We hire out survey equipment to land surveyors and farm advisers, and want our own electric fixed-wing drone on wheels to carry their cameras.
Hirers land badly, pack in a hurry and send units back dirty, so it must take hard use and go out again quickly.

1. Span 3 m. It carries a 4.4 kg payload and weighs 5.6 kg with its battery but no payload.
2. The payload is a box up to 180 x 85 x 70 mm. Its lens needs a protected round view straight down, at least 38 mm across. It is loaded with the wing on, and needs no ballast when it stays out.
3. It withstands 4 g with full payload in air up to 40 °C. It flies in dry weather only, but stands in the sun.
4. It uses our 22.2 V, 12 Ah packs (93 x 93 x 68 mm, 1.2 kg) and a 1,200 W drive. It flies for 45 minutes at 70 km/h with full payload.
5. It takes off from mown grass within 100 m and withstands touchdowns at 1 m/s of sink, fully loaded. At rest the propeller clears the ground by 50 mm.
6. Taken down, no piece is longer than 1.25 m. One person rigs it in ten minutes with one hand tool.
7. If the main supply fails, the controls work for another 10 minutes. The motor can be isolated while the controls stay live.
8. Our depot can exchange damaged outer wings, tail, legs and wheels without adhesive.
9. We need 100 a year, at a maker's cost of about $4,000 each with electronics but no payload.
10. The maker is a small plastics and light-metal workshop. It can't lay up fibre laminate, and can't pay for tools that need thousands of pieces to earn their cost.

---

**What 4 g and a bad landing ask**

The brief's masses add up to 10 kg. Without laminate the airframe will come out heavier, so I size wing and gear for 11 kg. At 4 g the wing lifts 11 x 9.81 x 4 = 432 N and the payload pushes with 4.4 x 9.81 x 4 = 173 N. For landing I take 1.2 m/s, which is ½ x 11 x 1.2² = 8 J.

**A propeller that hirers can't land on**

A nose propeller is the first thing to hit the ground when a nose leg folds. A pusher on a single tail boom needs that boom more than 178 mm off the shaft, to clear the 356 mm propeller. Two booms 646 mm apart leave 137 mm between blade tip and tube. The tail ends touch the ground at about 14° nose-up and the propeller only at 18°. With the legs unloaded, its tips are 68 mm up.

**Three metres in 1.25 m lengths**

Two half wings would be 1.5 m each, so the wing has three parts: a 1,025 mm centre and two outer panels. Each panel is 1,137 mm long with its joiner sticking out.

The joiner is a 7075-T6 tube, 15.9 x 13.4 mm, with 150 mm on each side of the joint. About 125 N of lift acts 0.44 m outboard: 55 N·m / 196 mm³ = 280 MPa, against a yield near 500. Thinner lift at the tip and the panel's own weight bring this to about 205 MPa. A 6 mm dowel sets the incidence, and one screw in a grooved pin holds the panel on.

**A wing skin that can't carry the wing**

Injection moulds for skins up to 0.89 m long would never pay at 100 a year. ASA sheet formed in simple tools does, and stands sunlight, but it is too soft to carry bending. That goes into pultruded carbon caps, 8 x 2 mm in the centre, on a 2 mm plywood web. At the saddle, 128 N·m / 26.5 mm / 16 mm² gives 300 MPa if the caps take it all; such strip bears over 1,000 in compression.

The 1 mm skin must still not wrinkle. Between spar and hinge web it would span about 136 mm and buckle at 3.6 x (1/136)² = 0.02% strain. Plywood stringers part it into 30 mm strips, which buckle at 0.4%. Bending gives about 0.15%, and blocked expansion from 20 to 45 °C gives 25 x 0.0074 = 0.19%.

**Booms and an inverted V**

Fins with an elevator between them need three moving surfaces. An inverted V needs two, and ties the booms into a frame. For each newton on the tail, two 18 x 16 mm tubes of 200 GPa carbon turn it by 0.5 x 975² / (2 x 200,000 x 1,936) rad, or 0.035°. Aluminium would nearly treble that, so carbon's price is justified here.

**Drive and servos**

The motor is a bought 410 rpm/V outrunner, direct on a 14 x 10 inch propeller. At 55 A it gives about 1.24 N·m; standing at 22.2 V the propeller should need about 0.85. In the 5 mm shaft the peak is 16 x 1,240 / (π x 125) = 51 MPa. The motor's own ball bearings carry the propeller, and a slit collet grips the shaft. Motor and firewall are joined by a turned aluminium mount.

I take hinge-moment coefficients of 0.3 for the flaps and 0.2 for the rest.

| Surface | Needed, N·m | Held for good | Peak |
|---|---|---|---|
| Flap, 20 m/s | 0.16 | 0.24 | 0.74 |
| Aileron, 36 m/s | 0.22 | 0.38 | 1.15 |
| Ruddervator, 36 m/s | 0.06 | 0.19 | 0.58 |

A seventh servo steers the nose wheel, which carries only about 12 N at rest. Two stops on the nose mount catch the steering arm just past 30° each way; without them the wheel could be turned by hand to about 86°, where the linkage jams.

**Legs on the wing**

Legs on the pod's 3 mm plywood floor would put some 57 N·m into it, over 900 MPa across a leg's 42 mm width. Instead both legs screw to a 30 x 15 x 1.5 mm aluminium box beam through the wing's middle, where their moments cancel: 250 x 273 / 607 = 112 MPa, where 6061-T6 yields at about 240.

Each leg is a 4.76 mm leaf of 7075-T6 and its own spring. At 250 N a wheel and about 32 mm of give, the pair takes up the 8 J. Stress where it leaves the beam is 250 x 180 / 159 = 283 MPa, of the joiner alloy's 500 or so. Knee and ankle are rolled to R40, a strain of 5.6%; a tight press-brake bend would crack this temper.

**Payload over the balance point**

The camera window lies at the centre of gravity, so a payload centred there changes nothing. The payload rides on a drawer that enters through the hatch, once the battery and its tray are out, and slides under the wing. Eight rubber mounts take 173 / 8 = 22 N each on average, and about 26 N at the rear, against 40 N rated. The battery tray is pegged in 6 mm steps for trim.

**Supply and leads**

The pack feeds a current sensor, then an arming plug, then the 80 A speed controller. The controls are tapped ahead of the arming plug, so pulling it stops only the motor. A three-cell backup pack holds 11.1 x 0.85 = 9.4 Wh. Servo leads run behind the spar and through the booms, with plugs at each joint. Two hoses join the pitot and static port to the airspeed sensor.

**How the pieces are made**

Skins, pod and hatch are formed and routed, so each piece is parted where it leaves its tool freely. Ribs, webs and floors are laser-cut plywood, whose notches and tabs locate one another. Deep, small fittings are printed in nylon powder, since none reaches the numbers for a mould. Motor, servos, wheels, carbon sections and all electronics but a regulator board are bought.

**Building and hiring out**

Ribs thread onto the centre spar, the web comes up between them, and the skins close in their forming tools. The pod's frame gets its nose leg, speed controller and sensors before both shells close over it; motor and avionics tray follow. The wing then bolts down with four M5 screws.

In the field, two panels, two booms and the tail are held by six M3 screws, all for one 2 mm key. The tail leads are latched by hand first.

**Against the brief**

1. Span 3.0 m and payload 4.4 kg: met. Mass: missed. I estimate 6.25 kg plus cables, so about 10.8 kg fully loaded. The 0.8 kg excess has no cheap cure, as thinner skins would buckle: would you accept 6.4 kg, plus what the larger tail named below will add?
2. Payload: met. There is room for 205 x 96 x 79 mm and a 42 mm view through glass. No ballast is needed if the payload is centred over the window. The largest box then overhangs the rear corners of its plate by about 3 mm, for which the pod has room.
3. 4 g at 40 °C: met by calculation for the wing's spar and skins, with 11 kg; the payload's floor, the wing's seat and the booms are to be load-tested. Standing in the sun: not shown. Parked skins may ripple above about 75 °C, and epoxy that cures cold can soften sooner, so its grade has to be chosen and its joints tested hot.
4. Pack and 1,200 W drive: met. A full pack can exceed that rating for seconds during takeoff, so the autopilot must limit the throttle, which isn't set up yet. 45 minutes: to be tested. 80% of the pack allows 284 W. Less about 14 W for the controls, that needs a lift-to-drag ratio of about 13 at 60% drive efficiency.
5. Takeoff run: to be tested; I estimate 80 m, and the flat stance, 2° nose-up at full load, may lengthen it. Whether the tail can raise the nose in time, against the high thrust line, has to be worked out with its new size. Touchdown: met by calculation for the main gear; the nose gear is to be drop-tested. Propeller clearance: met if the main tyres give no more than 6 mm. At full load each main leg carries about 47 N and sags by 32 x 47 / 250 = 6 mm, which lowers the propeller by about 9 mm and leaves 59 mm, before the tyres give. Legs 6 mm shorter would leave only 50 mm. The main tyres may give 9 x 465 / 691 = 6 mm of their 21 mm, which is to be measured under load; if they give more, the legs must be longer.
6. Longest piece: met, 1,137 mm. One tool: met. The payload drawer's two screws have button heads like the other six, for the 2 mm key; cap heads would need a 2.5 mm key as well. Ten minutes: to be tested.
7. Isolation: met. Ten minutes on backup: met if the controls average under 56 W; I expect about 14 W.
8. Exchange without adhesive: met for panels, tail and main legs. Their screws hold by a nylon patch instead of threadlocker, and the depot renews them as the patch wears. Missed for the wheels and the nose leg: their set screws, only 3 mm long, still take threadlocker, and a trial must show whether a patch grips on them. Hinge strips are bonded, so a torn aileron costs its panel.
9. 100 a year suits these processes. Cost: not costed; parts and working hours must be priced before release. Formed skins, plywood frames and stock carbon serve it.
10. No laminated shells and no high-volume moulds: met. The pod's seam is backed with strips of glass tape, bonded in by hand.

One more trade-off is stability. The balance point lies an estimated 9% of the mean chord ahead of neutral in cruise, but only 5% at 36 m/s, so the battery position must be checked before each hire. A payload loaded 10 mm aft costs another 4.4 x 10 / 10.8 = 4 mm, or 2%. The 5% that I want to keep with payload and battery fully aft is therefore missed. It takes a larger tail, whose area has to be worked out with the booms' bending and its own weight, as every 10 g there draws the empty aircraft's balance point 10 x 1,100 / 6,400 = 1.7 mm aft.

The model below has neither the larger tail nor patched set screws yet. Both hold up its release.

design.py (build123d, millimetres) builds the pieces and their assembly, and ends with product, the parts list, where each made piece names the folder of its shop programs. Its other words: bodies: what moves as one, the first standing still; joins: how the copies of a body hold; joints: a tree, each at 0 in the pose drawn; loops: pins that close a linkage; rolls: how it runs on the floor; cables: drawn only; order: each copy with the way it comes from, and how far; show: about six seconds of the product at work; along: threaded on before the wire is fixed; yearly: how many are made in a year; spec: the ratings, loads, sizes and flows of such a product; drives: what moves each axis; tools: tool points with their payload; balances: it walks, flies, swims or balances. Part 1 of 5:

FILE: design.py
"""Albatross: an electric twin-boom pusher aircraft of 3 m span.

The airframe is laid out with level booms: x aft, y to the right wing, z up. STAND sets it on its wheels.
Handed pieces are drawn for the right side and mirrored; of two copies, the first is the left one.
"""

import math
from functools import cache
from typing import NamedTuple

from build123d import *


LEFT, RIGHT = -1, 1
SIDES = (LEFT, RIGHT)
TOP, BOTTOM = 1, -1

BOND = 0.15  # epoxy line between a skin and what it covers
RIM = 0.09  # half the epoxy line between two skins
WING_SKIN, TAIL_SKIN = 1, 0.75
EDGE = 0.7  # half the thickness of a trailing edge
PLY, THICK_PLY, WEB, THIN_PLY = 3, 6, 2, 1.5  # plywood frames
TAPE_WIDTH, TAPE_THICK = 20, 0.2  # glass tape inside the pod's seam
STRIP_DEPTH, STRIP_THICK, STRIP_TONGUE = 9, 0.5, 9  # a rigid joining strip inside each leading edge, and the tongues that carry it on the tail's fittings
TRIM_R = 3  # inside corners of trimmed skins
EASED, EASED_WIDTH = 0.25, 1  # the inside of a trimmed edge


class Side(NamedTuple):
    """One face of an aerofoil, in chords: a curve from the nose that runs out in a straight slope."""
    nose: float
    crest: tuple
    handle: float
    straight: float
    slope: float


class Panel(NamedTuple):
    """A straight-tapered panel from y0 to y1, with the x of its leading and trailing edge at both ends."""
    y0: float
    y1: float
    lead: tuple
    trail: tuple
    upper: Side
    lower: Side
    skin: float


class Stringer(NamedTuple):
    """A strip on edge between both skins: its x at both ends of its panel, and the ribs that it runs between."""
    x: tuple
    first: tuple
    last: tuple


class Servo(NamedTuple):
    """A servo's case and lugs about its output's axis, and its stall torque."""
    x: tuple
    y: tuple
    thick: float
    lug_x: tuple
    lug_y: float
    stall: float


class Control(NamedTuple):
    """A control surface: its ends, the x of its hinge there, the skin that it hinges in, its horn, its throws and its servo."""
    panel: Panel
    face: int
    y0: float
    y1: float
    hinge: tuple
    rod_y: float
    horn_foot: float
    horn_depth: float
    up: float
    down: float
    servo: Servo
    pose: float = 0


# Wing; y of the panels counts from the side of the saddle
WING_Z, INCIDENCE, DIHEDRAL = 266.6, 3, 1
SADDLE_Y, SADDLE_WALL = 66, 1.2  # the saddle is a bonded piece of its own
JOINT_Y, JOINT_GAP, TIP_Y = 447, 0.3, 1334
WING_UPPER = Side(0.05, (0.17, 0.11), 0.5, 0.7, 0.16)
WING_LOWER = Side(0.02, (0.06, 0.04), 0.22, 0.36, math.tan(math.radians(INCIDENCE)))  # level under the saddle
CENTRE = Panel(BOND, JOINT_Y - JOINT_GAP, (15, 3), (284, 236), WING_UPPER, WING_LOWER, WING_SKIN)
OUTER = Panel(JOINT_Y + JOINT_GAP, TIP_Y - BOND, (3, -6), (236, 138), WING_UPPER, WING_LOWER, WING_SKIN)
TIP_FLAT, TIP_R, TIP_DROOP = 36, 70, 55  # the tip is a bonded piece of its own
TIP_ROWS = [(0, -6, 138, 1), (18, -2, 136, 1), (36, 5, 134, 1), (53, 15, 132, 1), (70, 27, 130, 1), (87, 41, 129, 1), (101, 55, 128, 0.8), (112, 72, 128, 0.3)]  # run, leading edge, trailing edge, fullness
SPIGOT = 7  # of tips, sleeves and apex in their skins
SPAR_X, SPAR_Z, SPAR_D, SPAR_WALL, SLEEVE_WALL, SPAR_BEND_R = 74, 4.5, 18, 1.1, 0.9, 300  # the tubes that take the joiners
SPAR_BORE, SPAR_REAMED, SPAR_LEAD_IN = 16, 153, 0.4  # H7 in both ends of the centre spar
SPAR_WEB_X = SPAR_X - SPAR_D / 2 - 0.1 - WEB / 2  # the main spar's web is bonded along those tubes
CAP_WIDTH, CAP_THICK = 8, {CENTRE: 2, OUTER: 1}  # carbon caps; at 11 kg and 4 g they hold the skins' strain to 0.15 %
COMB_BACK, RIB_NOSE, TONGUE_NOSE = 3, 10, 3.5  # the depth of a web or stringer where it crosses a rib; from the leading edge to a rib's step and to its tongue in the strip
JOINER_D, JOINER_BORE, JOINER_LENGTH, JOINER_LEAD_IN = 15.9, 13.4, 300, (0.6, 2)  # turned; hard anodised it slides with 0.06 of play; 205 MPa at 11 kg and 4 g
LEAD_X, LEAD_Z = 98, 4  # way of the servo leads behind the spar
LOCK_X, LOCK_D, LOCK_LENGTH, LOCK_SCREW_Y, LOCK_SEAT = 122, 8, 40, 433, 14  # panel lock
LOCK_ROOT_D, LOCK_GROOVE_D, LOCK_GROOVE, LOCK_SCREW = 6, 5, 4.5, 8  # the screw's tip is tightened on the floor of a groove that runs all round the pin, with 0.75 to spare each way
BLOCK_LENGTH, BLOCK_WIDTH, LOCK_NOSE = 18, 15, 8
DOWEL_X, DOWEL_D, DOWEL_LENGTH = 28, 6, 20  # incidence pin
WING_SCREWS = [(52, 51, 271.5, 30), (187, 42, 261.5, 20)]  # x, y, z of the head's seat, length of the M5 screw
POST_D, POST_BORE, POST_WEB = 14, 10.5, 4
WING_PEG_X, WING_PEG_D = (50, 196), 6  # they lead the wing onto its seat
SEAT_Z, SEAT_PLY = 251, THICK_PLY

# Booms
BOOM_Y, BOOM_Z, BOOM_D, BOOM_WALL = 323, 276.5, 18, 1  # carbon of 200 GPa: the tail turns 0.035 degrees a newton on both
BOOM_FRONT, BOOM_REAR = 114, 1042
BOOM_SCREW_X, TAIL_SCREW_X = 139, 1024
SOCKET_D, SOCKET_FRONT, SOCKET_REAR, SOCKET_SEAT = 22, 86, 187, 10.4
SOCKET_PEG, SOCKET_PEG_D = (150, -6.5), 4  # x and z of the pegs that set the boom's angle in its ribs
BOOM_PLUG_R, BOOM_PLUG_LENGTH, INSERT_FLOOR = BOOM_D / 2 - BOOM_WALL - 0.1, 39, 1.9
BOOM_LEAD_D, BOOM_LEAD_Z, CHAMBER_D, COIL_R = 4, -1.2, 15, 5.4  # the tail lead's way through a plug, and the room where its slack coils up
PLUG_FLANGE, LUG, NOTCH = 1, 3, 3.2  # a plug stops on its flange, and its lug lies in a notch of the tube
PLUG_SOLID, PLUG_WAIST_R = 7, 5.5  # it fills the tube at its mouth and round the screw
SCREW_PAD, SCREW_PAD_THICK = 10, 1.5  # under each tail screw
FAIRING_R, FAIRING_ROWS = 12.5, [(36, 7), (58, 2.2), (85, 0.4), (120, 0), (160, 0), (205, 0)]  # x, drop of the crown
CRADLE_R, CRADLE_Z, CRADLE_HALF = 9.7, -4, 10.5  # fairing under the boom on each flap

# Tail; y of a panel counts down its slope from the apex. Sleeve and apex are bonded pieces of their own
TAIL_RISE, APEX_DROP, APEX_R = 232, 10, 22
TAIL_SLOPE = math.degrees(math.atan2(TAIL_RISE, BOOM_Y))
FIN = Panel(38, 366, (1185, 1095), (1299, 1246), Side(0.025, (0.14, 0.072), 0.48, 0.66, 0.11), Side(0.025, (0.05, 0.055), 0.16, 0.27, 0.066), TAIL_SKIN)
TAIL_SPAR_AT, TAIL_SPAR_D, TAIL_SPAR_WALL, TAIL_SPAR_ENDS, TAIL_RIB_Y = 0.18, 8, 0.5, (27, 386), 200
SLEEVE_R, FITTING_WALL = 9.6, 1
SLEEVE_TAIL = [(1170, 9.6), (1215, 8.6), (1245, 5.8), (1256, 3.4), (1259, 0)]  # x, radius
SLEEVE_ROWS = [(375, 1092, 1244.5, 1), (383, 1085, 1244, 0.95), (390, 1068, 1244, 0.8), (397, 1052, 1244, 0.6)]  # y, leading edge, trailing edge, fullness
STUB_D, STUB_WALL, STUB_X = 15.9, 0.5, (992, 1125)  # carbon tube from the boom to the tail's spar
STUB_PLUG_R = STUB_D / 2 - STUB_WALL - 0.1
APEX_SCREWS, APEX_SEAT = (1209, 1256), 2.8
APEX_LAP_X, APEX_LAP, APEX_LAP_Z = (1201, 1264), 8, 0.6

# Control surfaces and their drives
WING_SERVO = Servo((-7, 23), (-38, -3), 10, (-9.8, 25.8), -24, 0.8)
TAIL_SERVO = Servo((-6, 17.5), (-20, -3), 8, (-8.8, 20.3), -8, 0.5)
FLAP = Control(CENTRE, BOTTOM, 1.5, 417, (208, 171), 180, 4.5, 11, 0, 35, WING_SERVO, pose=8)
AILERON = Control(OUTER, TOP, 470, 1214, (177, 124), 536, 15.5, 20, 20, 15, WING_SERVO)
RUDDERVATOR = Control(FIN, TOP, 39.5, 364.5, (1273, 1203), 320, 10.5, 16, 20, 20, TAIL_SERVO)
CONTROLS = (FLAP, AILERON, RUDDERVATOR)
HINGE_GAP, HINGE_LAND, HINGE_THICK, END_GAP = 0.4, 5.5, 0.2, 1.5
FLAP_SHROUD = 4.5  # the upper skin reaches so far past the flap's hinge
SHELL, SHELL_DRAFT = 0.5, 5
VENT_D, VENT_INSET = 2, 8  # each hollow surface breathes and drains through its underside, so far from its trailing edge and its lower end
HORN_X, HORN_D, HORN_PIN_X, HORN_HOLD, BLADE = 14, 8, 4, 9, 2
HORN_BLOCK_X, HORN_BLOCK_HALF = (7.6, 26), 7
SERVO_DEPTH, LUG_THICK, LUG_WIDTH = 5, 1.5, 6  # the output's axis lies so deep under the skin
ARM, PIN_D, ROD_D, ROD_PITCH, STEER_PITCH = 14, 2, 2.5, 52, 42
BAY_X, BAY_Y, BAY_FLANGE = (-14, 30), (-49, 12), 5
BAY_RIB_Z = -1  # a rib round the arm's end of the frame takes the servo's stall force to the skin
SERVO_PLUG = (5, -43.5, -0.9)  # where a servo's lead plugs in, under the cover
COVER_FRONT, COVER_WALL, COVER_SCREWS = -26, 0.5, [(x, y) for x in (-10.6, 26.6) for y in (-34, -14)]
BLISTER_X, BLISTER = 18, (42, 8.5, 15.5)  # centre and half axes
CLEVIS_WIDTH, CLEVIS_FORK, CLEVIS_LENGTH, ARM_END = 6, 10, 18, 2.7
STEER = 30  # each way
STEER_STOP = [(3.51, -5.5), (3.03, -10), (9, -10), (9, -5.5)]  # x and y beside the steering arm, with 0.1 to spare at full lock

# Pod
POD_ROWS = [(-380, 0, 150, 150), (-350, 28, 135, 186), (-290, 60, 126, 224), (-180, 91, 121, 261), (-50, 100, 122, 277),
            (90, 89, 133, 280), (220, 65, 161, 279), (300, 46, 190, 277), (355, 31, 214, 276)]  # x, half width, keel, crown
NOSE_X, POD_END, POD_END_R = POD_ROWS[0][0], POD_ROWS[-1][0], POD_ROWS[-1][1]
POD_WALL, NOSE_FLAT, BELLY_BOND = 1.2, 0.4, 0.25  # the drawn wall scatters most along the keel
KEEL_DRAFT = 0.05  # the belly rises a little from the seam
HATCH_Z, HATCH_GAP, HATCH_SCREW_X, HATCH_POST_D = 201, 0.4, -296, 9
HATCH_LINE = [(-40, HATCH_Z, 35), (-15, 242, 60), (-6, 295, 0)]  # rear edge: x, z, radius
WING_WINDOW = [(14.2, 295, 0), (14.2, 260.5, 5), (32, 255.6, 50), (56, 252.5, 200), (95, 250.6, 200), (290, 250.6, 5), (290, 295, 0)]  # x, z, radius
FLOOR_Z, FLOOR_X = 151, (-358, 146)
NOSE_FRAME_X, FRONT_FRAME_X, REAR_FRAME_X = -252, 40, 205
FRAME_TAB, NOSE_TAB_Y, FRONT_TAB_Y, SEAT_TAB_Y = 16, 52, 60, 28
SILL_X, SILL_WIDTH, MAGNET_D, MAGNET_X, PEG_X, PEG_D = (-275, -58), 16, 8, (-258, -80), -170, 4
SEAT_X, SEAT_WINDOW = (30, 215), [(64, 56), (120, 52), (140, 35), (172, 33), (186, 20)]
SHELF_FRONT, SHELF_HALF = -13, 14  # a tongue of the seat carries the satellite receiver
BAY_HALF, BAY_TOP, ARCH_HALF, REAR_WINDOW = 50, 244, 60, (-40, 40, 178, 226)  # the payload's way through the front bulkhead, and the air's through the rear one
NOSE_WINDOW, NOSE_DUCT = (44, 161), (56, 186, 12)  # the backup battery's way through the nose bulkhead: y, z; that of the cables: y, z, diameter
DUCT_D, DUCTS = 20, [(68, 167), (72, 195)]  # for cables through the front bulkhead: y, z
CROSSINGS = {RIGHT: (-144, -108, 73, 82), LEFT: (-132, -74, -60, -50)}  # cables cross the pod under the floor between these windows
TRAY_X, TRAY_Y, TRAY_Z, TRAY_TAB_X = (-152, 6), -75, 190, (-126, -30)  # the avionics stand on edge along the left wall, with all their sockets toward the open hatch
TRAY_FOOT, TRAY_LOW, TRAY_HIGH, TRAY_STEP_X = FLOOR_Z + THICK_PLY, 197, 225, -100  # its front stays under the sill
RAIL_X, RAIL_Y, TRAY_SCREWS = (-157, 2), (TRAY_Y - PLY, -62), [(-151, -68), (-82, -68)]
FIREWALL, FIREWALL_BORE, FIREWALL_SCREW_R, FIREWALL_BOND = 8, 44, 25.6, 0.19
POD_TAPES = {"Nose keel tape": (BOTTOM, -366, -314), "Belly tape": (BOTTOM, -301, 67), "Tail keel tape": (BOTTOM, 123, 345),
             "Nose crown tape": (TOP, -366, -335), "Deck tape": (TOP, -5, 13), "Tail crown tape": (TOP, 292, 345)}
PITOT_D, PITOT_LENGTH, PITOT_Z = 4, 36, 150  # flush in the nose
STATIC_X, STATIC_D, NIPPLE_D, NIPPLE, HOSE_D = -290, 6, 2.6, 8, 4  # static port in the right flank; nipples for hose 4 x 2

# Cooling: 10 litres a second at 20 m/s come in under the battery, pass the speed controller and leave round the motor
INLET_Y, INLET_ROWS, INLET_RAMP = 32, [(-250, 5.5, 5), (-195, 8.5, 80), (-168, 16, 30), (-150, 16, 5)], (129.5, 137.5)  # x, half width, radius; z of the ramp's ends
INLET_WALL, INLET_FLANGE, INLET_LIP = 1.2, 5, 6
OUTLET = (308, 340, 11, 27, 5)  # x, y, radius

# Payload: a drawer that goes in through the hatch and slides under the wing
BALANCE_X = 95  # the centre of gravity with the battery at mid travel; the neutral point is at 114 in cruise and 106 at 36 m/s: 9 and 5 % of the mean chord behind it
DRAWER_X, DRAWER_HALF, DRAWER_TONGUE, DRAWER_SCREWS = (-46, 138), 42, 12, [(-39, -18), (-39, 18)]
CATCH_X, CATCH_HALF, CATCH_HEIGHT, CATCH_TAB_Y = DRAWER_X[1] + 0.1 + PLY / 2, 34, 8, 22
PAYLOAD_X, PAYLOAD_HALF, PAYLOAD_SLOT_X, PAYLOAD_SLOT_Y = (-33, 188), 48, (-12, 44, 152), 43  # 221 x 96, and 79 high under the wing's seat
PAYLOAD_EYE, FLOOR_EYE = 68, 44  # a lens dips through plate and drawer, which gives a camera 90 of height
DAMPER_D, DAMPER_H, DAMPER_TAPPED = 8, 8, 3  # 26 N each at 4 g
DAMPERS, DAMPER_Z = [(x, y) for x in (30, 68, 120, 131) for y in (-34, 34)], FLOOR_Z + PLY
PAYLOAD_Z = DAMPER_Z + DAMPER_H + PLY
PANE_D, PANE_THICK, PANE_Z, PORT_D, PORT_FRAME_D = 46, 2, 143, 42, 52  # the camera's window in the belly

# Equipment: x and y of the middle, then length, width and height
BATTERY, BATTERY_Z = (-190, 0, 93, 93, 68), FLOOR_Z + 1.2
BATTERY_LIP, BATTERY_PEG_D, BATTERY_PEGS, TRIM_PITCH, TRIM_STEPS = (1.5, 8), 3, (64, 72), 6, 2  # its tray is pegged in the floor, up to two steps forward or aft; a step shifts the balance by 1.1
STRAP_X, STRAP_WIDTH, STRAP_THICK = (-208, -172), 20, 1.5
BACKUP, BACKUP_STRAP_X, BACKUP_STRAP_WIDTH = (-283, -34, 56, 21, 30), -286.5, 10  # it feeds the flight controls if the main supply fails
POWER_STANDS, POWER_STAND, POWER_PLUG = [(-183, 60), (-88, 60)], (42, 16, 42), (21, 10, 20)  # XT90 for the battery and for the arming plug
POWER_FLANGE, POWER_SCREW_X, POWER_POLE_X, POWER_CUP = (40, 12, 2.5), 16, 5.5, 6
CURRENT_SENSOR = (-135, 61, 40, 22, 14)
TELEMETRY, TELEMETRY_JACKS = (-221, -57.5, 50, 11, 27), (18,)
RECEIVER, RECEIVER_JACKS = (-228, 57, 40, 10, 20), (-14, 14)
JACK_D, JACK, ANTENNA_THICK = 3, 2, 0.2
ANTENNAS = {"Telemetry antenna": (LEFT, (17, 27), (158, 233)), "Nose antenna": (RIGHT, (-338, -307), (166, 175)), "Flank antenna": (RIGHT, (5, 14), (195, 229))}  # side, x, z; dipoles inside the shells, clear of the cells, the receiver's two crossed
AIRSPEED = (-280, 42, 22, 16, 10)
ALTIMETER = (-175, -62, 30, 16, 16)
NAVIGATION = (0, 0, 25, 25, 12)
ESC = (-21, 66.5, 68, 33, 13)
AUTOPILOT, AUTOPILOT_PORTS, AUTOPILOT_ROWS = (-116, 10, 60, 40, 14), 5, 2  # on the avionics tray, where y counts down; so are the board and the payload's socket
BOARD = (-38, 0, 80, 64, 1.6)
PAYLOAD_SOCKET = (TRAY_STEP_X, -23)
BOARD_HOLES = [(x, y) for x in (-36, 36) for y in (-28, 28)]
BOARD_PORTS = {"supply": (-23, -24), "backup": (-7, -24), "nose servo": (20, -27), "controller": (25, -19), "wing": (36, 0), "signals": (29, 0), "payload": (-36, -2), "autopilot": (-36, 16)}
BOARD_SPACER, XT30_SHROUD, PAD, PAD_THICK = 4, 6, 16, 3
PADS = [(AUTOPILOT[0] + x, AUTOPILOT[1] + y) for x in (-21, 21) for y in (-9, 11)]
ALTIMETER_Z = 141
SWITCH_X, SWITCH_Z, SWITCH_D, SWITCH_LENGTH = -50, 184, 10, 14  # safety button in the right flank
PLUG_WIDTH, PLUG_THICK, PLUG_LENGTH = 16, 8, 9
HARNESS_PLUG, HARNESS_X = (22, 8, 9), 228
MOTOR_PLUG, MOTOR_PLUG_AT = (22, 8, 14), (52, 210)  # in the rear bulkhead: y, z
TAIL_PLUG_D, TAIL_PLUG_LENGTH = 6.4, 12

# Landing gear
AXLE_X, AXLE_Z, NOSE_AXLE_X, GROUND_PITCH, RAKE = 150, 32, -315, 1.26, 4  # fully loaded, the main legs sag by 6 and the propeller by 9, to 59 over the ground
TYRE_D, TYRE_WIDTH, HUB_D, HUB_WIDTH, AXLE_D, WHEEL_Y = 76, 25, 34, 22, 5, 315
COLLAR_D, COLLAR_LENGTH = 11, 5
BEAM_X, BEAM_Z, BEAM_HALF, BEAM_WIDTH, BEAM_HEIGHT, BEAM_WALL = 158, 255.3, 146, 30, 15, 1.5  # z of its underside; 110 MPa at 250 N a wheel
GEAR_PLATE_Y, GEAR_PLATE_WIDTH, GEAR_PLATE_THICK = (82, 132), 26, 3.04
GEAR_BOLTS = [(BEAM_X, 92), (BEAM_X, 122)]
LEG_THICK, LEG_BEND_R, LEG_TOP_WIDTH, LEG_FOOT_WIDTH = 4.76, 40, 42, 24  # knee and ankle are rolled cold, which takes a radius of 8 thicknesses
LEG_ROOT_Y, LEG_KNEE_Y, LEG_FOOT_Y, LEG_ANKLE_Z = 80, 157, 299, 54
AXLE_FLATS, AXLE_FLANGE, AXLE_THREAD, AXLE_JOURNAL, AXLE_HOLE, AXLE_FILLET = 10, 2.4, 13, 29, 5.2, 0.4
NOSE_LEG_TOP, NOSE_LEG_KNEE, NOSE_LEG_OFFSET, NOSE_LEG_CRANK, NOSE_LEG_R, NOSE_AXLE_END = 177, 72, 26.5, 60, 10, 18
NOSE_BEARING, STEER_Z, BUSH_D, BUSH_FLANGE, BUSH_GRIP = (143, 166), 174, 7, 1, 0.03  # along the leg; the seat is reamed, and collar and arm keep the bushes in
NOSE_FLAT_DEPTH, NOSE_FLAT_LENGTH, STEER_GRUB = 0.4, 3.4, -4
LEG_COLLAR_Z = NOSE_BEARING[0] - BUSH_FLANGE - 0.1 - COLLAR_LENGTH
NOSE_FLATS = (LEG_COLLAR_Z + COLLAR_LENGTH / 2, STEER_Z + STEER_GRUB)
NOSE_MOUNT_X, NOSE_MOUNT_HALF, NOSE_MOUNT_BASE = (-300, -263), 20.5, 4
NOSE_BOSS_D, NOSE_POST_X, NOSE_POST_HALF, NOSE_WEB_HALF = 14, (8, 16), 11, 3  # the post takes the wheel's side load to the base, and the web its drag
NOSE_LEAD = (-258, -16, 8)  # the steering servo's lead comes up through the floor: x, y, diameter
NOSE_MOUNT_BOLTS = [(x, y) for x in (-295, -278) for y in (-16, 16)]

# Propeller drive
SHAFT_Z, SHAFT_D = (POD_ROWS[-1][2] + POD_ROWS[-1][3]) / 2, 5
MOUNT_THICK, MOUNT_PILOT, MOUNT_EDGE_R, MOTOR_SCREW_R, MOUNT_VENT_R, MOUNT_VENT_D = 5, 1.5, 2.5, 12.5, 14.5, 9
MOUNT_BORE, COUNTERSINK_D = 14, 6.8
MOTOR_D, MOTOR_LENGTH, MOTOR_BASE, MOTOR_SHAFT = 42, 50, 11, 24
LEAD_R, LEAD_BOSS, GUARD_WALL, GUARD_END = 25, (4, 12), 0.9, 54  # the motor's leads pass its bell in a duct
ADAPTER_X, BACKPLATE, PILOT_D, PILOT, ADAPTER_HUB_D, ADAPTER_HUB = 361.2, 1.5, 43, 1.5, 20, 9
BACKPLATE_VENTS, BACKPLATE_VENT_R = 6, 15.5
STUD_D, STUD_END, STUD_PLAIN = 8, 32, 17
COLLET_START, COLLET_CONE, COLLET_ANGLE, COLLET_BORE = -2, 7.5, 10, 17  # its nose, where its cone and its bore end
COLLET_SLIT, COLLET_SLIT_END = 0.8, 13
STUD_TAPPED, PROP_HUB_D, PROP_HUB = 10, 20, 11
BLADE_SWEEP = 0.35  # the blade widens mostly toward its trailing edge
BLADE_ROWS = [(7, 13, 45, 8), (24, 16, 40, 6.5), (45, 24, 38, 4.5), (75, 30, 28, 3.4), (110, 28, 20, 2.6), (145, 20, 16, 1.9), (168, 12, 14, 1.2), (178, 4, 13, 0.7)]  # 14 x 10 inch: radius, chord, angle, thickness
SPINNER_ROWS = [(0, 25), (3, 25), (19, 20.5), (38, 13.5), (58, 8), (77, 4.2)]  # distance from the backplate, radius
SPINNER_BORE = [(0, PILOT_D / 2), (3, PILOT_D / 2), (19, 18.4), (STUD_END - BACKPLATE + 0.1, 10.5)]  # the screw closes its floor on the stud's end
SPINNER_SLOT, SPINNER_SLOT_DEPTH, SPINNER_SEAT, SPINNER_ACCESS = 18, 21, 54, 6

# Holes for fasteners
INSERT_D, CLINCH_D, TEE_D, M3_CLEAR, M4_CLEAR, M5_CLEAR = 4, 5.4, 4.2, 3.4, 4.5, 5.5
SMALL_PILOT, LARGE_PILOT = 1.7, 2.2  # for 2.2 and 2.9 tapping screws

# Frames of the right half
ON_BASE = (Align.CENTER, Align.CENTER, Align.MIN)
UNDER_TOP = (Align.CENTER, Align.CENTER, Align.MAX)
ALONG_X, ALONG_Y = Rot(0, 90, 0), Rot(-90, 0, 0)
STAND = Pos(AXLE_X, 0, TYRE_D / 2) * Rot(0, GROUND_PITCH, 0) * Pos(-AXLE_X, 0, -AXLE_Z)
WING = Pos(0, 0, WING_Z) * Rot(0, INCIDENCE, 0)
HALF = WING * Pos(0, SADDLE_Y, 0) * Rot(DIHEDRAL, 0, 0)
BOOM = Pos(0, BOOM_Y, BOOM_Z)
SOCKET = BOOM * Rot(DIHEDRAL, 0, 0)
APEX = Pos(0, 0, BOOM_Z + TAIL_RISE)
TAIL = APEX * Rot(-TAIL_SLOPE, 0, 0)
NOSE = Pos(NOSE_AXLE_X, 0, AXLE_Z - (AXLE_X - NOSE_AXLE_X) * math.tan(math.radians(GROUND_PITCH))) * Rot(0, RAKE, 0)
NOSE_SERVO = NOSE * Plane((STEER_PITCH, 0, STEER_Z), x_dir=(0, 1, 0), z_dir=(1, 0, 0)).location
AVIONICS = Plane((0, TRAY_Y, TRAY_Z), x_dir=(1, 0, 0), z_dir=(0, 1, 0)).location
MOUNT = Pos(POD_END + BOND, 0, SHAFT_Z) * ALONG_X
MOTOR = MOUNT * Pos(0, 0, -MOUNT_PILOT)
ADAPTER = Pos(ADAPTER_X, 0, SHAFT_Z) * ALONG_X

# Ribs: panel, y of the middle, thickness
BOOM_SPAN = (HALF.inverse() * BOOM * Pos(BOOM_SCREW_X, 0, 0)).position.Y
ROOT_RIB = (CENTRE, CENTRE.y0 + THICK_PLY / 2, THICK_PLY)
GEAR_RIB = (CENTRE, 97, PLY)
INNER_BOOM_RIB = (CENTRE, BOOM_SPAN - SOCKET_D / 2 - 0.1 - PLY / 2, PLY)
OUTER_BOOM_RIB = (CENTRE, BOOM_SPAN + SOCKET_D / 2 + 0.1 + PLY / 2, PLY)
END_RIB = (CENTRE, CENTRE.y1 - THICK_PLY / 2, THICK_PLY)
JOINT_RIB = (OUTER, OUTER.y0 + THICK_PLY / 2, THICK_PLY)
SLEEVE_RIB = (OUTER, JOINT_Y + (JOINER_LENGTH - THICK_PLY) / 2, THICK_PLY)
MIDDLE_RIB, OUTER_RIB, LAST_RIB = ((OUTER, y, PLY) for y in (800, 1010, 1222))
TAIL_RIB = (FIN, TAIL_RIB_Y, PLY)
WING_RIBS = (ROOT_RIB, GEAR_RIB, INNER_BOOM_RIB, OUTER_BOOM_RIB, END_RIB, JOINT_RIB, SLEEVE_RIB, MIDDLE_RIB, OUTER_RIB, LAST_RIB)

# Stringers part the skins into strips of 30 at most, which buckle at 0.41 %; they also space the ribs
# The frame blocks the ASA's expansion, by 0.0074 % a kelvin. Bonded at 20 C, the skins carry 0.34 % at 45 C and 4 g, and parked they stay smooth to 75 C.
STRINGERS = {"Nose root stringer": Stringer((40, 35), ROOT_RIB, INNER_BOOM_RIB), "Spar root stringer": Stringer((86, 86), ROOT_RIB, INNER_BOOM_RIB),
             "Front root stringer": Stringer((110, 110), ROOT_RIB, INNER_BOOM_RIB), "Middle root stringer": Stringer((141, 136), ROOT_RIB, INNER_BOOM_RIB),
             "Rear root stringer": Stringer((170, 146), ROOT_RIB, INNER_BOOM_RIB),
             "Nose boom stringer": Stringer((40, 35), OUTER_BOOM_RIB, END_RIB), "Spar boom stringer": Stringer((86, 86), OUTER_BOOM_RIB, END_RIB),
             "Front boom stringer": Stringer((124, 109), OUTER_BOOM_RIB, END_RIB), "Rear boom stringer": Stringer((162, 135), OUTER_BOOM_RIB, END_RIB),
             "Nose outer stringer": Stringer((35, 31), JOINT_RIB, LAST_RIB), "Spar outer stringer": Stringer((86, 82), JOINT_RIB, MIDDLE_RIB),
             "Front outer stringer": Stringer((109, 82), JOINT_RIB, LAST_RIB), "Rear outer stringer": Stringer((140, 94), JOINT_RIB, LAST_RIB)}
STRINGER_SLOT, STRINGER_PITCH, STRINGER_RAIL, STRINGER_BOND = 24, 30, 4, 0.1  # slots that lighten it, and its epoxy line


# ---------------------------------------------------------------- shared shapes


def point(frame, x=0.0, y=0.0, z=0.0):
    return (frame * Pos(x, y, z)).position


def heading(frame, x, y, z):
    return point(frame, x, y, z) - frame.position


def handed(shape, side):
    return shape if side == RIGHT else shape.mirror(Plane.XZ)


def sided(frame, side):
    """The frame itself on the right, its mirror image on the left."""
    flip = lambda v: Vector(v.X, side * v.Y, v.Z)
    return Plane(flip(frame.position), x_dir=flip(heading(frame, 1, 0, 0)), z_dir=flip(heading(frame, 0, 0, 1))).location


def between(y, y0, y1, values):
    return values[0] + (values[1] - values[0]) * (y - y0) / (y1 - y0)


def curve(points):
    return Edge.make_spline(points, parameters=list(range(len(points))))


def lines(*points):
    return [Edge.make_line(a, b) for a, b in zip(points, points[1:])]


def rounded_outline(corners):
    """A closed outline through (x, y, radius)."""
    with BuildSketch() as outline:
        Polygon(*[c[:2] for c in corners], align=None)
        for x, y, radius in corners:
            if radius:
                fillet(outline.vertices().sort_by_distance((x, y, 0))[0], radius)
    face = outline.face()
    return face if face.normal_at().Z > 0 else -face


def window(x0, x1, y0, y1, radius=0):
    return rounded_outline([(x0, y0, radius), (x1, y0, radius), (x1, y1, radius), (x0, y1, radius)])


def disc(x, y, d):
    return Face(Wire.make_circle(d / 2, Plane((x, y, 0))))


def block(x0, x1, y0, y1, z0, z1):
    return Solid.make_box(x1 - x0, y1 - y0, z1 - z0, Plane((x0, y0, z0)))


def rod(d, start, end):
    run = Vector(end) - Vector(start)
    return Solid.make_cylinder(d / 2, run.length, Plane(start, z_dir=run))


def turned(points):
    """A solid of revolution about z through (radius, z)."""
    with BuildPart() as body:
        with BuildSketch(Plane.XZ):
            Polygon(*points, align=None)
        revolve(axis=Axis.Z)
    return body.part


def bent_bar(corners, radius, d, wall=0):
    """Round bar or tube along straight lines with bends of one radius."""
    with BuildPart() as bar:
        with BuildLine() as path:
            FilletPolyline(*corners, radius=radius)
        with BuildSketch(Plane(corners[0], z_dir=Vector(corners[1]) - Vector(corners[0]))):
            Circle(d / 2)
            if wall:
                Circle(d / 2 - wall, mode=Mode.SUBTRACT)
        sweep(path=path.line)
    return bar.part


def tube(d, wall, length):
    with BuildPart() as piece:
        with BuildSketch():
            Circle(d / 2)
            Circle(d / 2 - wall, mode=Mode.SUBTRACT)
        extrude(amount=length)
    return piece.part


# ---------------------------------------------------------------- aerofoils


def chord_at(panel, y):
    return between(y, panel.y0, panel.y1, panel.lead), between(y, panel.y0, panel.y1, panel.trail)


def foil_points(panel, face, lead, trail, inset=0.0, steps=12):
    """(x, height) along the curved front of one face, inset from the outside."""
    side, chord = panel.upper if face == TOP else panel.lower, trail - lead
    net = [(0, 0), (0, side.nose), side.crest, *[(x, (1 - x) * side.slope) for x in (side.handle, side.straight)]]
    net = [Vector(lead + x * chord, z * chord + (EDGE if z else 0)) for x, z in net]
    points = []
    for k in range(steps + 1):
        row = net
        while len(row) > 2:
            row = [a + (b - a) * (k / steps) for a, b in zip(row, row[1:])]
        at, way = row[0] + (row[1] - row[0]) * (k / steps), (row[1] - row[0]).normalized()
        points.append((at.X + inset * way.Y, at.Y - inset * way.X))
    return points


def slope_height(panel, face, trail, x, inset=0.0):
    """Height of the straight rear of one face."""
    slope = (panel.upper if face == TOP else panel.lower).slope
    return EDGE + slope * (trail - x) - inset * math.hypot(1, slope)


def foil_height(panel, face, x, y, inset=0.0):
    lead, trail = chord_at(panel, y)
    points = foil_points(panel, face, lead, trail, inset, 60)
    for (x0, z0), (x1, z1) in zip(points, points[1:]):
        if x <= x1:
            return face * between(x, x0, x1, (z0, z1))
    return face * slope_height(panel, face, trail, x, inset)


def foil_edges(panel, face, lead, trail, inset, end, fullness=1.0, first=0):
    """One face in the plane XZ, from the nose to x = end."""
    points = [Vector(x, 0, face * z * fullness) for x, z in foil_points(panel, face, lead, trail, inset)[first:]]
    last = Vector(end, 0, face * slope_height(panel, face, trail, end, inset) * fullness)
    return [curve(points), Edge.make_line(points[-1], last)]


def foil(panel, lead, trail, inset=0.0, short=0.0, fullness=1.0, blunt=False):
    """A whole section in the plane XZ, ending so far short of the trailing edge. The hollow in a fitting has a blunt nose."""
    upper, lower = (foil_edges(panel, face, lead, trail, inset, trail - short, fullness, 3 * blunt) for face in (TOP, BOTTOM))
    nose = lines(lower[0] @ 0, upper[0] @ 0) if blunt else []
    return Wire([*upper, Edge.make_line(upper[1] @ 1, lower[1] @ 1), lower[1].reversed(), lower[0].reversed(), *nose])


def foil_body(panel, y0, y1, inset=0.0, short=0.0, blunt=False):
    return Solid.make_loft([Pos(0, y, 0) * foil(panel, *chord_at(panel, y), inset, short, blunt=blunt) for y in (y0, y1)], ruled=True)


def half_body(panel, face, inset=0.0, past=0.0):
    """What lies under one face of a panel, running on with draft past the chord plane and past both ends."""
    sections = []
    for y in (panel.y0 - past, panel.y1 + past):
        lead, trail = chord_at(panel, y)
        front, rear = foil_edges(panel, face, lead, trail, inset, trail - inset / 2)
        skirt = lines(rear @ 1, Vector((rear @ 1).X + 0.2, 0, -3 * face), Vector((front @ 0).X - 0.2, 0, -3 * face), front @ 0)
        sections.append(Pos(0, y, 0) * Wire([front, rear, *skirt]))
    return Solid.make_loft(sections, ruled=True)


def face_plane(panel, face, inset=0.0):
    """The flat rear of one face, with its normal upward."""
    a, b, c = (Vector(trail - ahead, y, face * slope_height(panel, face, trail, trail - ahead, inset))
               for y, trail, ahead in ((panel.y0, panel.trail[0], 0), (panel.y1, panel.trail[1], 0), (panel.y0, panel.trail[0], 50)))
    return Plane(a, z_dir=(b - a).cross(c - a))


# ---------------------------------------------------------------- hinges and linkages


def hinge_x(control, y):
    return between(y, control.y0, control.y1, control.hinge)


def panel_frame(panel):
    return TAIL if panel == FIN else HALF


@cache
def hinge_frame(control):
    """In the panel: y along the hinge strip's middle, x aft along the hinged skin, the origin level with the horn."""
    def on_strip(y):
        x, trail = hinge_x(control, y), chord_at(control.panel, y)[1]
        return Vector(x, y, control.face * slope_height(control.panel, control.face, trail, x, control.panel.skin + BOND + HINGE_THICK / 2))

    normal = face_plane(control.panel, control.face).z_dir
    return Plane(on_strip(control.rod_y), x_dir=(on_strip(control.y1) - on_strip(control.y0)).cross(normal), z_dir=normal).location


def surface_frame(control):
    return hinge_frame(control) * Rot(0, control.pose, 0)


def skin_level(control, outside):
    """z of the hinged skin's outside or inside in the hinge's frame."""
    return control.face * (HINGE_THICK / 2 + BOND + control.panel.skin * outside)


def horn_frame(control):
    return surface_frame(control) * Pos(HORN_X, 0, skin_level(control, control.face == BOTTOM))


def horn_pin(control):
    return point(horn_frame(control), HORN_PIN_X - HORN_X, 0, -control.horn_depth)


@cache
def servo_frame(control):
    """In the panel: y along the servo's output, just inside the lower skin, one rod's length ahead of the horn."""
    floor, pin = face_plane(control.panel, BOTTOM), horn_pin(control)
    aft = heading(hinge_frame(control), 0, 1, 0).cross(floor.z_dir).normalized()
    rise = SERVO_DEPTH - (pin - floor.origin).dot(floor.z_dir)
    return Plane(pin + floor.z_dir * rise - aft * math.sqrt(ROD_PITCH**2 - (rise - ARM) ** 2), x_dir=aft, z_dir=floor.z_dir).location


def rod_frame(control):
    servo = servo_frame(control)
    start = point(servo, 0, 0, -ARM)
    run = horn_pin(control) - start
    return Plane(start, x_dir=run, z_dir=run.cross(heading(servo, 0, 1, 0))).location


# ---------------------------------------------------------------- wing and tail skins


def fairing(inset=0.0):
    """The hump over a boom's socket, in the half wing's frame: a round crown on flanks that spread into the skin."""
    radius, lean, sections = FAIRING_R - inset, math.radians(22), []
    for x, drop in FAIRING_ROWS:
        shoulder = [Vector(x, s * radius * math.cos(lean), radius * math.sin(lean) - drop) for s in SIDES]
        foot = [Vector(x, p.Y + s * (p.Z + 15 + inset) * math.tan(lean), -15 - inset) for s, p in zip(SIDES, shoulder)]
        crown = Edge.make_three_point_arc(shoulder[0], (x, 0, radius - drop), shoulder[1])
        sections.append(HALF.inverse() * BOOM * Wire([crown, *lines(shoulder[1], foot[1], foot[0], shoulder[0])]))
    return Solid.make_loft(sections)


def skin_body(panel, face, inset=0.0, past=0.0):
    body = half_body(panel, face, inset, past)
    return body.fuse(fairing(inset)) if (panel, face) == (CENTRE, TOP) else body


def skin_cuts(panel, face):
    """What is trimmed out of a skin, seen square to the chord plane."""
    control = next(c for c in CONTROLS if c.panel == panel)
    shroud = FLAP_SHROUD if (control, face) == (FLAP, TOP) else -HINGE_GAP
    y0 = control.y0 - END_GAP if control.y0 - END_GAP > panel.y0 else panel.y0 - 8
    y1 = control.y1 + END_GAP if control.y1 + END_GAP < panel.y1 else panel.y1 + 8
    cuts = [rounded_outline([(hinge_x(control, y0) + shroud, y0, TRIM_R), (chord_at(panel, y0)[1] + 9, y0, TRIM_R),
                             (chord_at(panel, y1)[1] + 9, y1, TRIM_R), (hinge_x(control, y1) + shroud, y1, TRIM_R)])]
    plan = lambda frame, xs, ys, z, play: [(*tuple(point(frame, xs[i] + play * (2 * i - 1), ys[k] + play * (2 * k - 1), z))[:2], TRIM_R + BOND) for i, k in ((0, 0), (1, 0), (1, 1), (0, 1))]
    if face == BOTTOM:
        cuts.append(rounded_outline(plan(servo_frame(control), BAY_X, BAY_Y, -SERVO_DEPTH, BOND)))
    if (panel, face) == (CENTRE, BOTTOM):
        front = AXLE_X - LEG_FOOT_WIDTH / 2
        cuts.append(rounded_outline(plan(HALF.inverse(), (front, front + LEG_TOP_WIDTH), (LEG_ROOT_Y, LEG_KNEE_Y), BEAM_Z, 1.5)))
    if (panel, face) == (CENTRE, TOP):
        head = point(HALF.inverse() * SOCKET, BOOM_SCREW_X, 0, FAIRING_R)
        cuts += [disc(head.X, head.Y, 7), disc(LOCK_X, LOCK_SCREW_Y, 7)]
    return cuts


@cache
def skin(panel, face):
    with BuildPart() as piece:
        add(skin_body(panel, face))
        split(bisect_by=Plane((0, 0, face * RIM), z_dir=(0, 0, face)))
        add(skin_body(panel, face, panel.skin, past=2), mode=Mode.SUBTRACT)
        for cut in skin_cuts(panel, face):
            extrude(cut, amount=40, both=True, mode=Mode.SUBTRACT)
            if len(cut.edges()) > 1:
                margin = Solid.extrude(Pos(0, 0, -40) * Face(cut.outer_wire().offset_2d(EASED_WIDTH)), (0, 0, 80))
                add(skin_body(panel, face, panel.skin - EASED, past=1) & margin, mode=Mode.SUBTRACT)
    return piece.part


def make_centre_upper_skin(side):
    return handed(skin(CENTRE, TOP), side)


def make_centre_lower_skin(side):
    return handed(skin(CENTRE, BOTTOM), side)


def make_outer_upper_skin(side):
    return handed(skin(OUTER, TOP), side)


def make_outer_lower_skin(side):
    return handed(skin(OUTER, BOTTOM), side)

def make_tail_outer_skin(side):
    return handed(skin(FIN, TOP), side)


def make_tail_inner_skin(side):
    return handed(skin(FIN, BOTTOM), side)


def nose_body(panel, y0, y1, depth):
    """The front of a panel, so deep under the skins' epoxy line. The tail's nose is too sharp to follow, and is blunted."""
    def section(y):
        lead, trail = chord_at(panel, y)
        upper, lower = (foil_edges(panel, face, lead, trail, panel.skin + BOND + depth, trail, first=int(panel == FIN))[0] for face in (TOP, BOTTOM))
        return Pos(0, y, 0) * Wire([upper, Edge.make_line(upper @ 1, lower @ 1), lower.reversed(), *(lines(lower @ 0, upper @ 0) if panel == FIN else [])])

    return Solid.make_loft([section(y) for y in (y0, y1)], ruled=True)


def strip_ends(panel):
    """On the leading edge, clear of the fittings' spigots."""
    ends = panel.y0 + (SPIGOT + 1 if panel == FIN else 0.5), panel.y1 - (SPIGOT + 4 if panel != CENTRE else 0.5)
    return [Vector(chord_at(panel, y)[0], y, 0) for y in ends]


def strip_frame(panel):
    """In the panel: y along the leading edge."""
    start, end = strip_ends(panel)
    return Plane(start, x_dir=(end - start).cross(Vector(0, 0, 1)), z_dir=(0, 0, 1)).location


def strip_length(panel):
    start, end = strip_ends(panel)
    return round((end - start).length)


def strip_body(panel, depth, past=0.0):
    with BuildPart() as body:
        add(strip_frame(panel).inverse() * nose_body(panel, panel.y0 - 20, panel.y1 + 20, depth))
        add(block(-1, STRIP_DEPTH + past, -past, strip_length(panel) + past, -20, 20), mode=Mode.INTERSECT)
    return body.part


@cache
def nose_strip(panel):
    """A channel that is bonded on the ribs' tongues first; each skin is then pressed onto one of its flanks"""
    with BuildPart() as strip:
        add(strip_body(panel, 0))
        add(strip_body(panel, STRIP_THICK, past=1), mode=Mode.SUBTRACT)
    return strip.part


def make_nose_strip(panel, side):
    return handed(nose_strip(panel), side)


# ---------------------------------------------------------------- control surfaces


def shell_body(control, inset=0.0):
    """The wedge of a control surface in its hinge's frame, running on past its open side."""
    panel, inward, local = control.panel, -control.face, hinge_frame(control).inverse()
    draft, back = math.tan(math.radians(SHELL_DRAFT)), face_plane(panel, inward, inset)
    edge = [point(local, chord_at(panel, y)[1] - inset, y, 0) for y in (control.y0, control.y1)]
    walls = [(point(local, *back.origin), heading(local, *back.z_dir) * control.face),
             (Vector(HINGE_LAND + inset, 0, 0), Vector(1, 0, -inward * draft)),
             (edge[0], Vector(0, 0, 1).cross(edge[1] - edge[0]).normalized() - Vector(0, 0, inward * draft))]
    for y, way in ((control.y0, 1), (control.y1, -1)):
        walls.append((point(local, hinge_x(control, y), y + way * inset, point(hinge_frame(control)).Z), heading(local, 0, way, 0) - Vector(0, 0, inward * draft / 2)))
    with BuildPart() as wedge:
        with Locations((0, 0, inward * (18 - inset))):
            Box(300, 2000, 40)
        for at, normal in walls:
            split(bisect_by=Plane(at, z_dir=normal))
        if control == FLAP:  # the cradle that fairs the boom when the flap is up
            boom = local * HALF.inverse() * BOOM
            with BuildPart(mode=Mode.PRIVATE) as cradle:
                with BuildSketch(Plane(boom * Plane.YZ.offset(170).location)):
                    half, crown = CRADLE_HALF - 0.7 * inset, CRADLE_Z - inset
                    Polygon((-half, crown), (-half - 9, crown - 30), (half + 9, crown - 30), (half, crown), align=None)
                extrude(amount=120)
                split(bisect_by=Plane.XY.offset(-2 - inset))
                split(bisect_by=Plane((HINGE_LAND + inset + 1.5, 0, 0), z_dir=(1, 0, -draft)))
                split(bisect_by=Plane(walls[2][0] - Vector(1.5, 0, 0), z_dir=walls[2][1]))
            add(cradle.part)
            add(rod(2 * (CRADLE_R + inset), point(boom, 170), point(boom, 290)), mode=Mode.SUBTRACT)
    return wedge.part


def vent_spot(control):
    """x and y of a surface's vent in its hinge's frame."""
    y = control.y1 - VENT_INSET if control.panel == FIN else control.y0 + VENT_INSET
    return tuple(point(hinge_frame(control).inverse(), chord_at(control.panel, y)[1] - VENT_INSET, y))[:2]


def shell_cuts(control):
    return [disc(HORN_X, 0, HORN_D + 0.2), disc(*vent_spot(control), VENT_D)] if control.face == TOP else []


@cache
def shell(control):
    with BuildPart() as piece:
        add(shell_body(control))
        split(bisect_by=Plane((0, 0, skin_level(control, False) - control.face * BOND), z_dir=(0, 0, -control.face)))
        add(shell_body(control, SHELL), mode=Mode.SUBTRACT)
        for cut in shell_cuts(control):
            extrude(cut, amount=20, both=True, mode=Mode.SUBTRACT)
    return piece.part


def flat_skin(control):
    """The hinged side of a control surface, about its own middle plane."""
    panel, local = control.panel, hinge_frame(control).inverse()
    nose, tail = [], []
    for y in (control.y0, control.y1):
        on_skin = lambda x: point(local, x, y, foil_height(panel, control.face, x, y))
        nose.append(tuple(on_skin(hinge_x(control, y) + HINGE_GAP))[:2])
        tail.append(tuple(on_skin(chord_at(panel, y)[1]))[:2])
    with BuildPart() as piece:
        with BuildSketch():
            add(rounded_outline([(*nose[0], 2), (*tail[0], 0), (*tail[1], 0), (*nose[1], 2)]))
            with Locations((HORN_X, 0)):
                Circle(1.6 if control.face == TOP else HORN_D / 2 + 0.1, mode=Mode.SUBTRACT)
            if control.face == BOTTOM:
                with Locations(vent_spot(control)):
                    Circle(VENT_D / 2, mode=Mode.SUBTRACT)
        extrude(amount=panel.skin / 2, both=True)
    return piece.part


def make_flap_shell(side):
    return handed(shell(FLAP), side)


def make_aileron_shell(side):
    return handed(shell(AILERON), side)


def make_ruddervator_shell(side):
    return handed(shell(RUDDERVATOR), side)


def make_flap_skin():
    return flat_skin(FLAP)


def make_aileron_skin():
    return flat_skin(AILERON)


def make_ruddervator_skin():
    return flat_skin(RUDDERVATOR)


def make_hinge_strip(control):
    """Aramid tape inside the skins of wing and surface"""
    length, reach, half = control.y1 - control.y0 - 24, HINGE_LAND - 0.3, HINGE_THICK / 2
    droop = Rot(0, 0, -control.pose)
    with BuildPart() as strip:
        with BuildSketch(Plane.XZ):
            low, high = (tuple(point(droop, reach, z))[:2] for z in (-half, half))
            Polygon((-reach, -half), (0, -half), low, high, (0, half), (-reach, half), align=None)
        extrude(amount=length / 2, both=True)
    return strip.part


def horn_block(control):
    """A wedge bonded between a surface's two faces, which spreads the horn's load into both"""
    back, local = face_plane(control.panel, -control.face, SHELL + BOND), hinge_frame(control).inverse()
    origin, normal = point(local, *back.origin), heading(local, *back.z_dir)
    depth = lambda x: min((origin.Z - (normal.X * (x - origin.X) + normal.Y * (s * HORN_BLOCK_HALF - origin.Y)) / normal.Z for s in SIDES), key=abs)
    (x0, x1), flat = HORN_BLOCK_X, skin_level(control, False) - control.face * BOND
    with BuildPart() as piece:
        with BuildSketch(Plane.XZ):
            Polygon(*[(x0, flat), (x0, depth(x0)), (x1, depth(x1)), (x1, flat)][::control.face], align=None)
        extrude(amount=HORN_BLOCK_HALF, both=True)
        with Locations((HORN_X, 0, skin_level(control, True) + HORN_HOLD)):
            Cylinder(HORN_D / 2 + 0.1, 40, align=UNDER_TOP, mode=Mode.SUBTRACT)
    return piece.part


def make_flap_horn_block():
    return horn_block(FLAP)


def make_aileron_horn_block():
    return horn_block(AILERON)


def make_ruddervator_horn_block():
    return horn_block(RUDDERVATOR)


def horn(control):
    """A post bonded in its block, with a blade whose eye lies under the hinge. Where the hinge is on top, a screw draws it against that skin"""
    eye, foot = (HORN_PIN_X - HORN_X, -control.horn_depth), -control.horn_foot
    with BuildPart() as piece:
        add(rod(HORN_D, (0, 0, foot), (0, 0, HORN_HOLD * (control.face == BOTTOM))))
        with BuildSketch(Plane.XZ):
            Polygon((-3.5, foot + 4), (eye[0] - 1.6, eye[1] + 2), (eye[0] + 1.2, eye[1] - 2.3), (3.5, foot), (3.5, foot + 4), align=None)
            with Locations(eye):
                Circle(2.7)
                Circle(PIN_D / 2 + 0.1, mode=Mode.SUBTRACT)
        extrude(amount=BLADE / 2, both=True)
        if control.face == TOP:
            Cylinder(LARGE_PILOT / 2, HORN_HOLD, align=UNDER_TOP, mode=Mode.SUBTRACT)
    return piece.part


def make_flap_horn():
    return horn(FLAP)


def make_aileron_horn():
    return horn(AILERON)


def make_ruddervator_horn():
    return horn(RUDDERVATOR)


def servo_carrier(servo):
    """Bonded into the lower skin's opening; it carries the servo by its lugs, the socket for its lead, and the cover"""
    face, land, (left, right) = -SERVO_DEPTH, -SERVO_DEPTH + WING_SKIN + BOND, servo.lug_x
    opening = lambda case: block(case.x[0] - 0.2, case.x[1] + 0.2, case.y[0] - 0.2, 7, -6, 6)
    with BuildPart() as frame:
        extrude(Pos(0, 0, face) * window(*BAY_X, *BAY_Y, TRIM_R), amount=land - face)
        extrude(Pos(0, 0, land) * window(*BAY_X, BAY_Y[0] - BAY_FLANGE, BAY_Y[1] + BAY_FLANGE, TRIM_R), amount=1)
        add(block(*BAY_X, COVER_SCREWS[0][1] - 3, COVER_SCREWS[1][1] + 3, land + 1, 1))
        add(block(*BAY_X, COVER_SCREWS[1][1], BAY_Y[1] - 3, land + 1, BAY_RIB_Z))
        add(opening(WING_SERVO), mode=Mode.SUBTRACT)
        add(block(left - 4, right + 4, servo.lug_y - 5.5, servo.lug_y + 5.5, land, 5.4))
        add([opening(servo), block(servo.x[0] - 2.5, 0, -4, 7, -6, 6)], mode=Mode.SUBTRACT)
        add(block(left - 2.9, right + 2.9, servo.lug_y - LUG_WIDTH / 2 - 0.3, servo.lug_y + LUG_WIDTH / 2 + 0.3, -6, LUG_THICK / 2), mode=Mode.SUBTRACT)
        x, y, z = SERVO_PLUG
        add(rod(TAIL_PLUG_D + 1.8, (x - TAIL_PLUG_LENGTH + 3, y, z), (x - 1, y, z)))
        add(rod(TAIL_PLUG_D + 0.2, (x - TAIL_PLUG_LENGTH - 3, y, z), (x, y, z)), mode=Mode.SUBTRACT)
        add(block(x - 1, BAY_X[1] - 1.5, y - 4, WING_SERVO.y[0], -6, 6), mode=Mode.SUBTRACT)
        with Locations(*COVER_SCREWS, *[(x, servo.lug_y) for x in servo.lug_x]):
            Cylinder(SMALL_PILOT / 2, 12, mode=Mode.SUBTRACT)
    return frame.part


def make_servo_frame(side):
    return handed(servo_carrier(WING_SERVO), side)


def make_tail_servo_frame(side):
    return handed(servo_carrier(TAIL_SERVO), side)


def blister(outset=0.0):
    ball = Solid.make_sphere(1, Plane.YZ)
    return Pos(BLISTER_X, 0, 0) * ball.transform_geometry(Matrix([[(BLISTER[i] + outset) * (i == k) for k in range(4)] for i in range(3)]))


def make_servo_cover(side):
    """A plate with a blister over the servo's arm, open at the rear for the rod."""
    with BuildPart() as cover:
        add(blister(COVER_WALL))
        add(block(COVER_FRONT, BAY_X[1], *BAY_Y, -20, -COVER_WALL / 2), mode=Mode.INTERSECT)
        add(block(COVER_FRONT, BAY_X[1], *BAY_Y, -COVER_WALL, 0))
        add(blister(), mode=Mode.SUBTRACT)
        with Locations(*COVER_SCREWS):
            Cylinder(1.2, 4, mode=Mode.SUBTRACT)
    return handed(cover.part, side)


# ---------------------------------------------------------------- ribs, webs and spars


def tail_spar_point(y):
    lead, trail = chord_at(FIN, y)
    return Vector(lead + TAIL_SPAR_AT * (trail - lead), y, 0)


def web_x(control, y, front=False):
    return hinge_x(control, y) - HINGE_LAND - 0.3 - WEB * front


def rib_sketch(panel, y, thick, to_web=True):
    """A rib's outline in x and height, from its tongue in the nose strip to the hinge web or on into the trailing edge."""
    control, narrow = next(c for c in CONTROLS if c.panel == panel), y + thick / 2
    if panel == FIN:
        narrow = y - thick / 2
    lead, trail = chord_at(panel, narrow)
    end = min(web_x(control, y + s * thick / 2, True) for s in SIDES) - 0.1 if to_web else trail - 20
    inside = lambda depth: Face(Rot(-90, 0, 0) * foil(panel, lead, trail, panel.skin + BOND + depth, 12 + 10 * depth))
    with BuildSketch() as outline:
        add(inside(0) & window(lead + RIB_NOSE, end, -40, 40))
        add(inside(STRIP_THICK + 0.1) & window(lead + TONGUE_NOSE, lead + RIB_NOSE, -40, 40))
    return outline.sketch


def cap_edges(panel, face, y, depth, play=0.0):
    """(x, z) of both edges of a spar cap, so deep under its outside."""
    return [(x, foil_height(panel, face, x, y, panel.skin + BOND + depth)) for x in (SPAR_WEB_X + s * (CAP_WIDTH / 2 + play) for s in SIDES)]


def web_height(panel, face, y):
    """Where the spar's web meets a cap."""
    return min((foil_height(panel, face, SPAR_WEB_X + s * WEB / 2, y, panel.skin + BOND + CAP_THICK[panel] + 0.08) for s in SIDES), key=abs)


def stringer_x(stringer, y):
    panel = stringer.first[0]
    return between(y, panel.y0, panel.y1, stringer.x)


def stringer_ends(stringer):
    """It butts on a thick rib, and runs through a thin one."""
    return [y + way * (thick / 2 + 0.1 if thick == THICK_PLY else 0.1 - thick / 2) for (_, y, thick), way in ((stringer.first, 1), (stringer.last, -1))]


def stringer_height(stringer, face, y):
    panel = stringer.first[0]
    return min((foil_height(panel, face, stringer_x(stringer, y) + s * THIN_PLY / 2, y, panel.skin + STRINGER_BOND) for s in SIDES), key=abs)


def crosses(stringer, place):
    y0, y1 = stringer_ends(stringer)
    return place[0] == stringer.first[0] and y0 < place[1] < y1


def rib_notches(place):
    """For the spar's caps and web, and for the stringers. The centre ribs slide on under the upper cap, from its lowest end."""
    (panel, y, thick), notches = place, []
    for face in (TOP, BOTTOM):
        a, b = cap_edges(panel, face, panel.y1 if (panel, face) == (CENTRE, TOP) else y + thick / 2, CAP_THICK[panel] + 0.1, 0.1)
        notches.append(rounded_outline([(*a, 0), (*b, 0), (b[0], 40 * face, 0), (a[0], 40 * face, 0)]))
    notches.append(window(SPAR_WEB_X - WEB / 2 - 0.1, SPAR_WEB_X + WEB / 2 + 0.1, -40, web_height(panel, BOTTOM, y) + COMB_BACK + 0.1))
    for stringer in (s for s in STRINGERS.values() if crosses(s, place)):
        x, half = stringer_x(stringer, y), THIN_PLY / 2 + 0.25
        notches.append(window(x - half, x + half, stringer_height(stringer, TOP, y) - COMB_BACK - 0.1, 40))
    return notches


def rib(place, holes, to_web=True):
    with BuildPart() as piece:
        with BuildSketch(Plane.XZ):
            add(rib_sketch(*place, to_web))
            add([*holes, *(rib_notches(place) if place in WING_RIBS else [])], mode=Mode.SUBTRACT)
        extrude(amount=place[2] / 2, both=True)
    return piece.part


def slot(x0, x1, z, height):
    return Pos((x0 + x1) / 2, z) * Face(Wire([Edge.make_three_point_arc((s * (x1 - x0 - height) / 2, -s * height / 2), (s * (x1 - x0) / 2, 0), (s * (x1 - x0 - height) / 2, s * height / 2)) for s in SIDES]
                                              + [Edge.make_line((-(x1 - x0 - height) / 2, s * height / 2), ((x1 - x0 - height) / 2, s * height / 2)) for s in SIDES]))


def spar_hole():
    return disc(SPAR_X, SPAR_Z, SPAR_D + 0.2)


def beam_outline(frame, y, play):
    """The gear beam's section in x and z of a frame."""
    corners = [point(frame.inverse(), BEAM_X + i * (BEAM_WIDTH / 2 + play), y, BEAM_Z + BEAM_HEIGHT / 2 + k * (BEAM_HEIGHT / 2 + play)) for i, k in ((-1, -1), (1, -1), (1, 1), (-1, 1))]
    return rounded_outline([(p.X, p.Z, 0) for p in corners])


def joint_holes(lock_d):
    return [spar_hole(), disc(DOWEL_X, LEAD_Z, DOWEL_D + 0.2), disc(LOCK_X, LEAD_Z, lock_d + 0.2), slot(144, 164, 3, 7), slot(37, 56, 4, 11),
            window(LEAD_X - PLUG_WIDTH / 2 - 0.1, LEAD_X + PLUG_WIDTH / 2 + 0.1, LEAD_Z - PLUG_THICK / 2 - 0.1, LEAD_Z + PLUG_THICK / 2 + 0.1)]


def boom_rib(place):
    peg = point(HALF.inverse() * SOCKET, SOCKET_PEG[0], place[1] - BOOM_SPAN, SOCKET_PEG[1])
    return rib(place, [spar_hole(), disc(peg.X, peg.Z, SOCKET_PEG_D + 0.2), slot(41, 56, 4, 13), slot(86, 107, 4, 17)])


def make_root_rib():
    return rib(ROOT_RIB, [spar_hole(), beam_outline(HALF, SADDLE_Y + ROOT_RIB[1], 0.15), slot(34, 54, 4, 11), slot(90, 109, 5, 8)])


def make_gear_rib():
    return rib(GEAR_RIB, [spar_hole(), slot(42, 56, 4, 13), slot(89, 108, 5, 8)])


def make_inner_boom_rib():
    return boom_rib(INNER_BOOM_RIB)


def make_outer_boom_rib():
    return boom_rib(OUTER_BOOM_RIB)


def make_end_rib():
    return rib(END_RIB, joint_holes(LOCK_D), to_web=False)


def make_joint_rib():
    return rib(JOINT_RIB, joint_holes(LOCK_ROOT_D), to_web=False)


def make_sleeve_rib():
    return rib(SLEEVE_RIB, [spar_hole(), slot(38, 55, 3.5, 11), slot(92, 146, 2.5, 7)])


def make_middle_rib():
    return rib(MIDDLE_RIB, [slot(37, 55, 3.5, 11), slot(73, 130, 2, 6)])
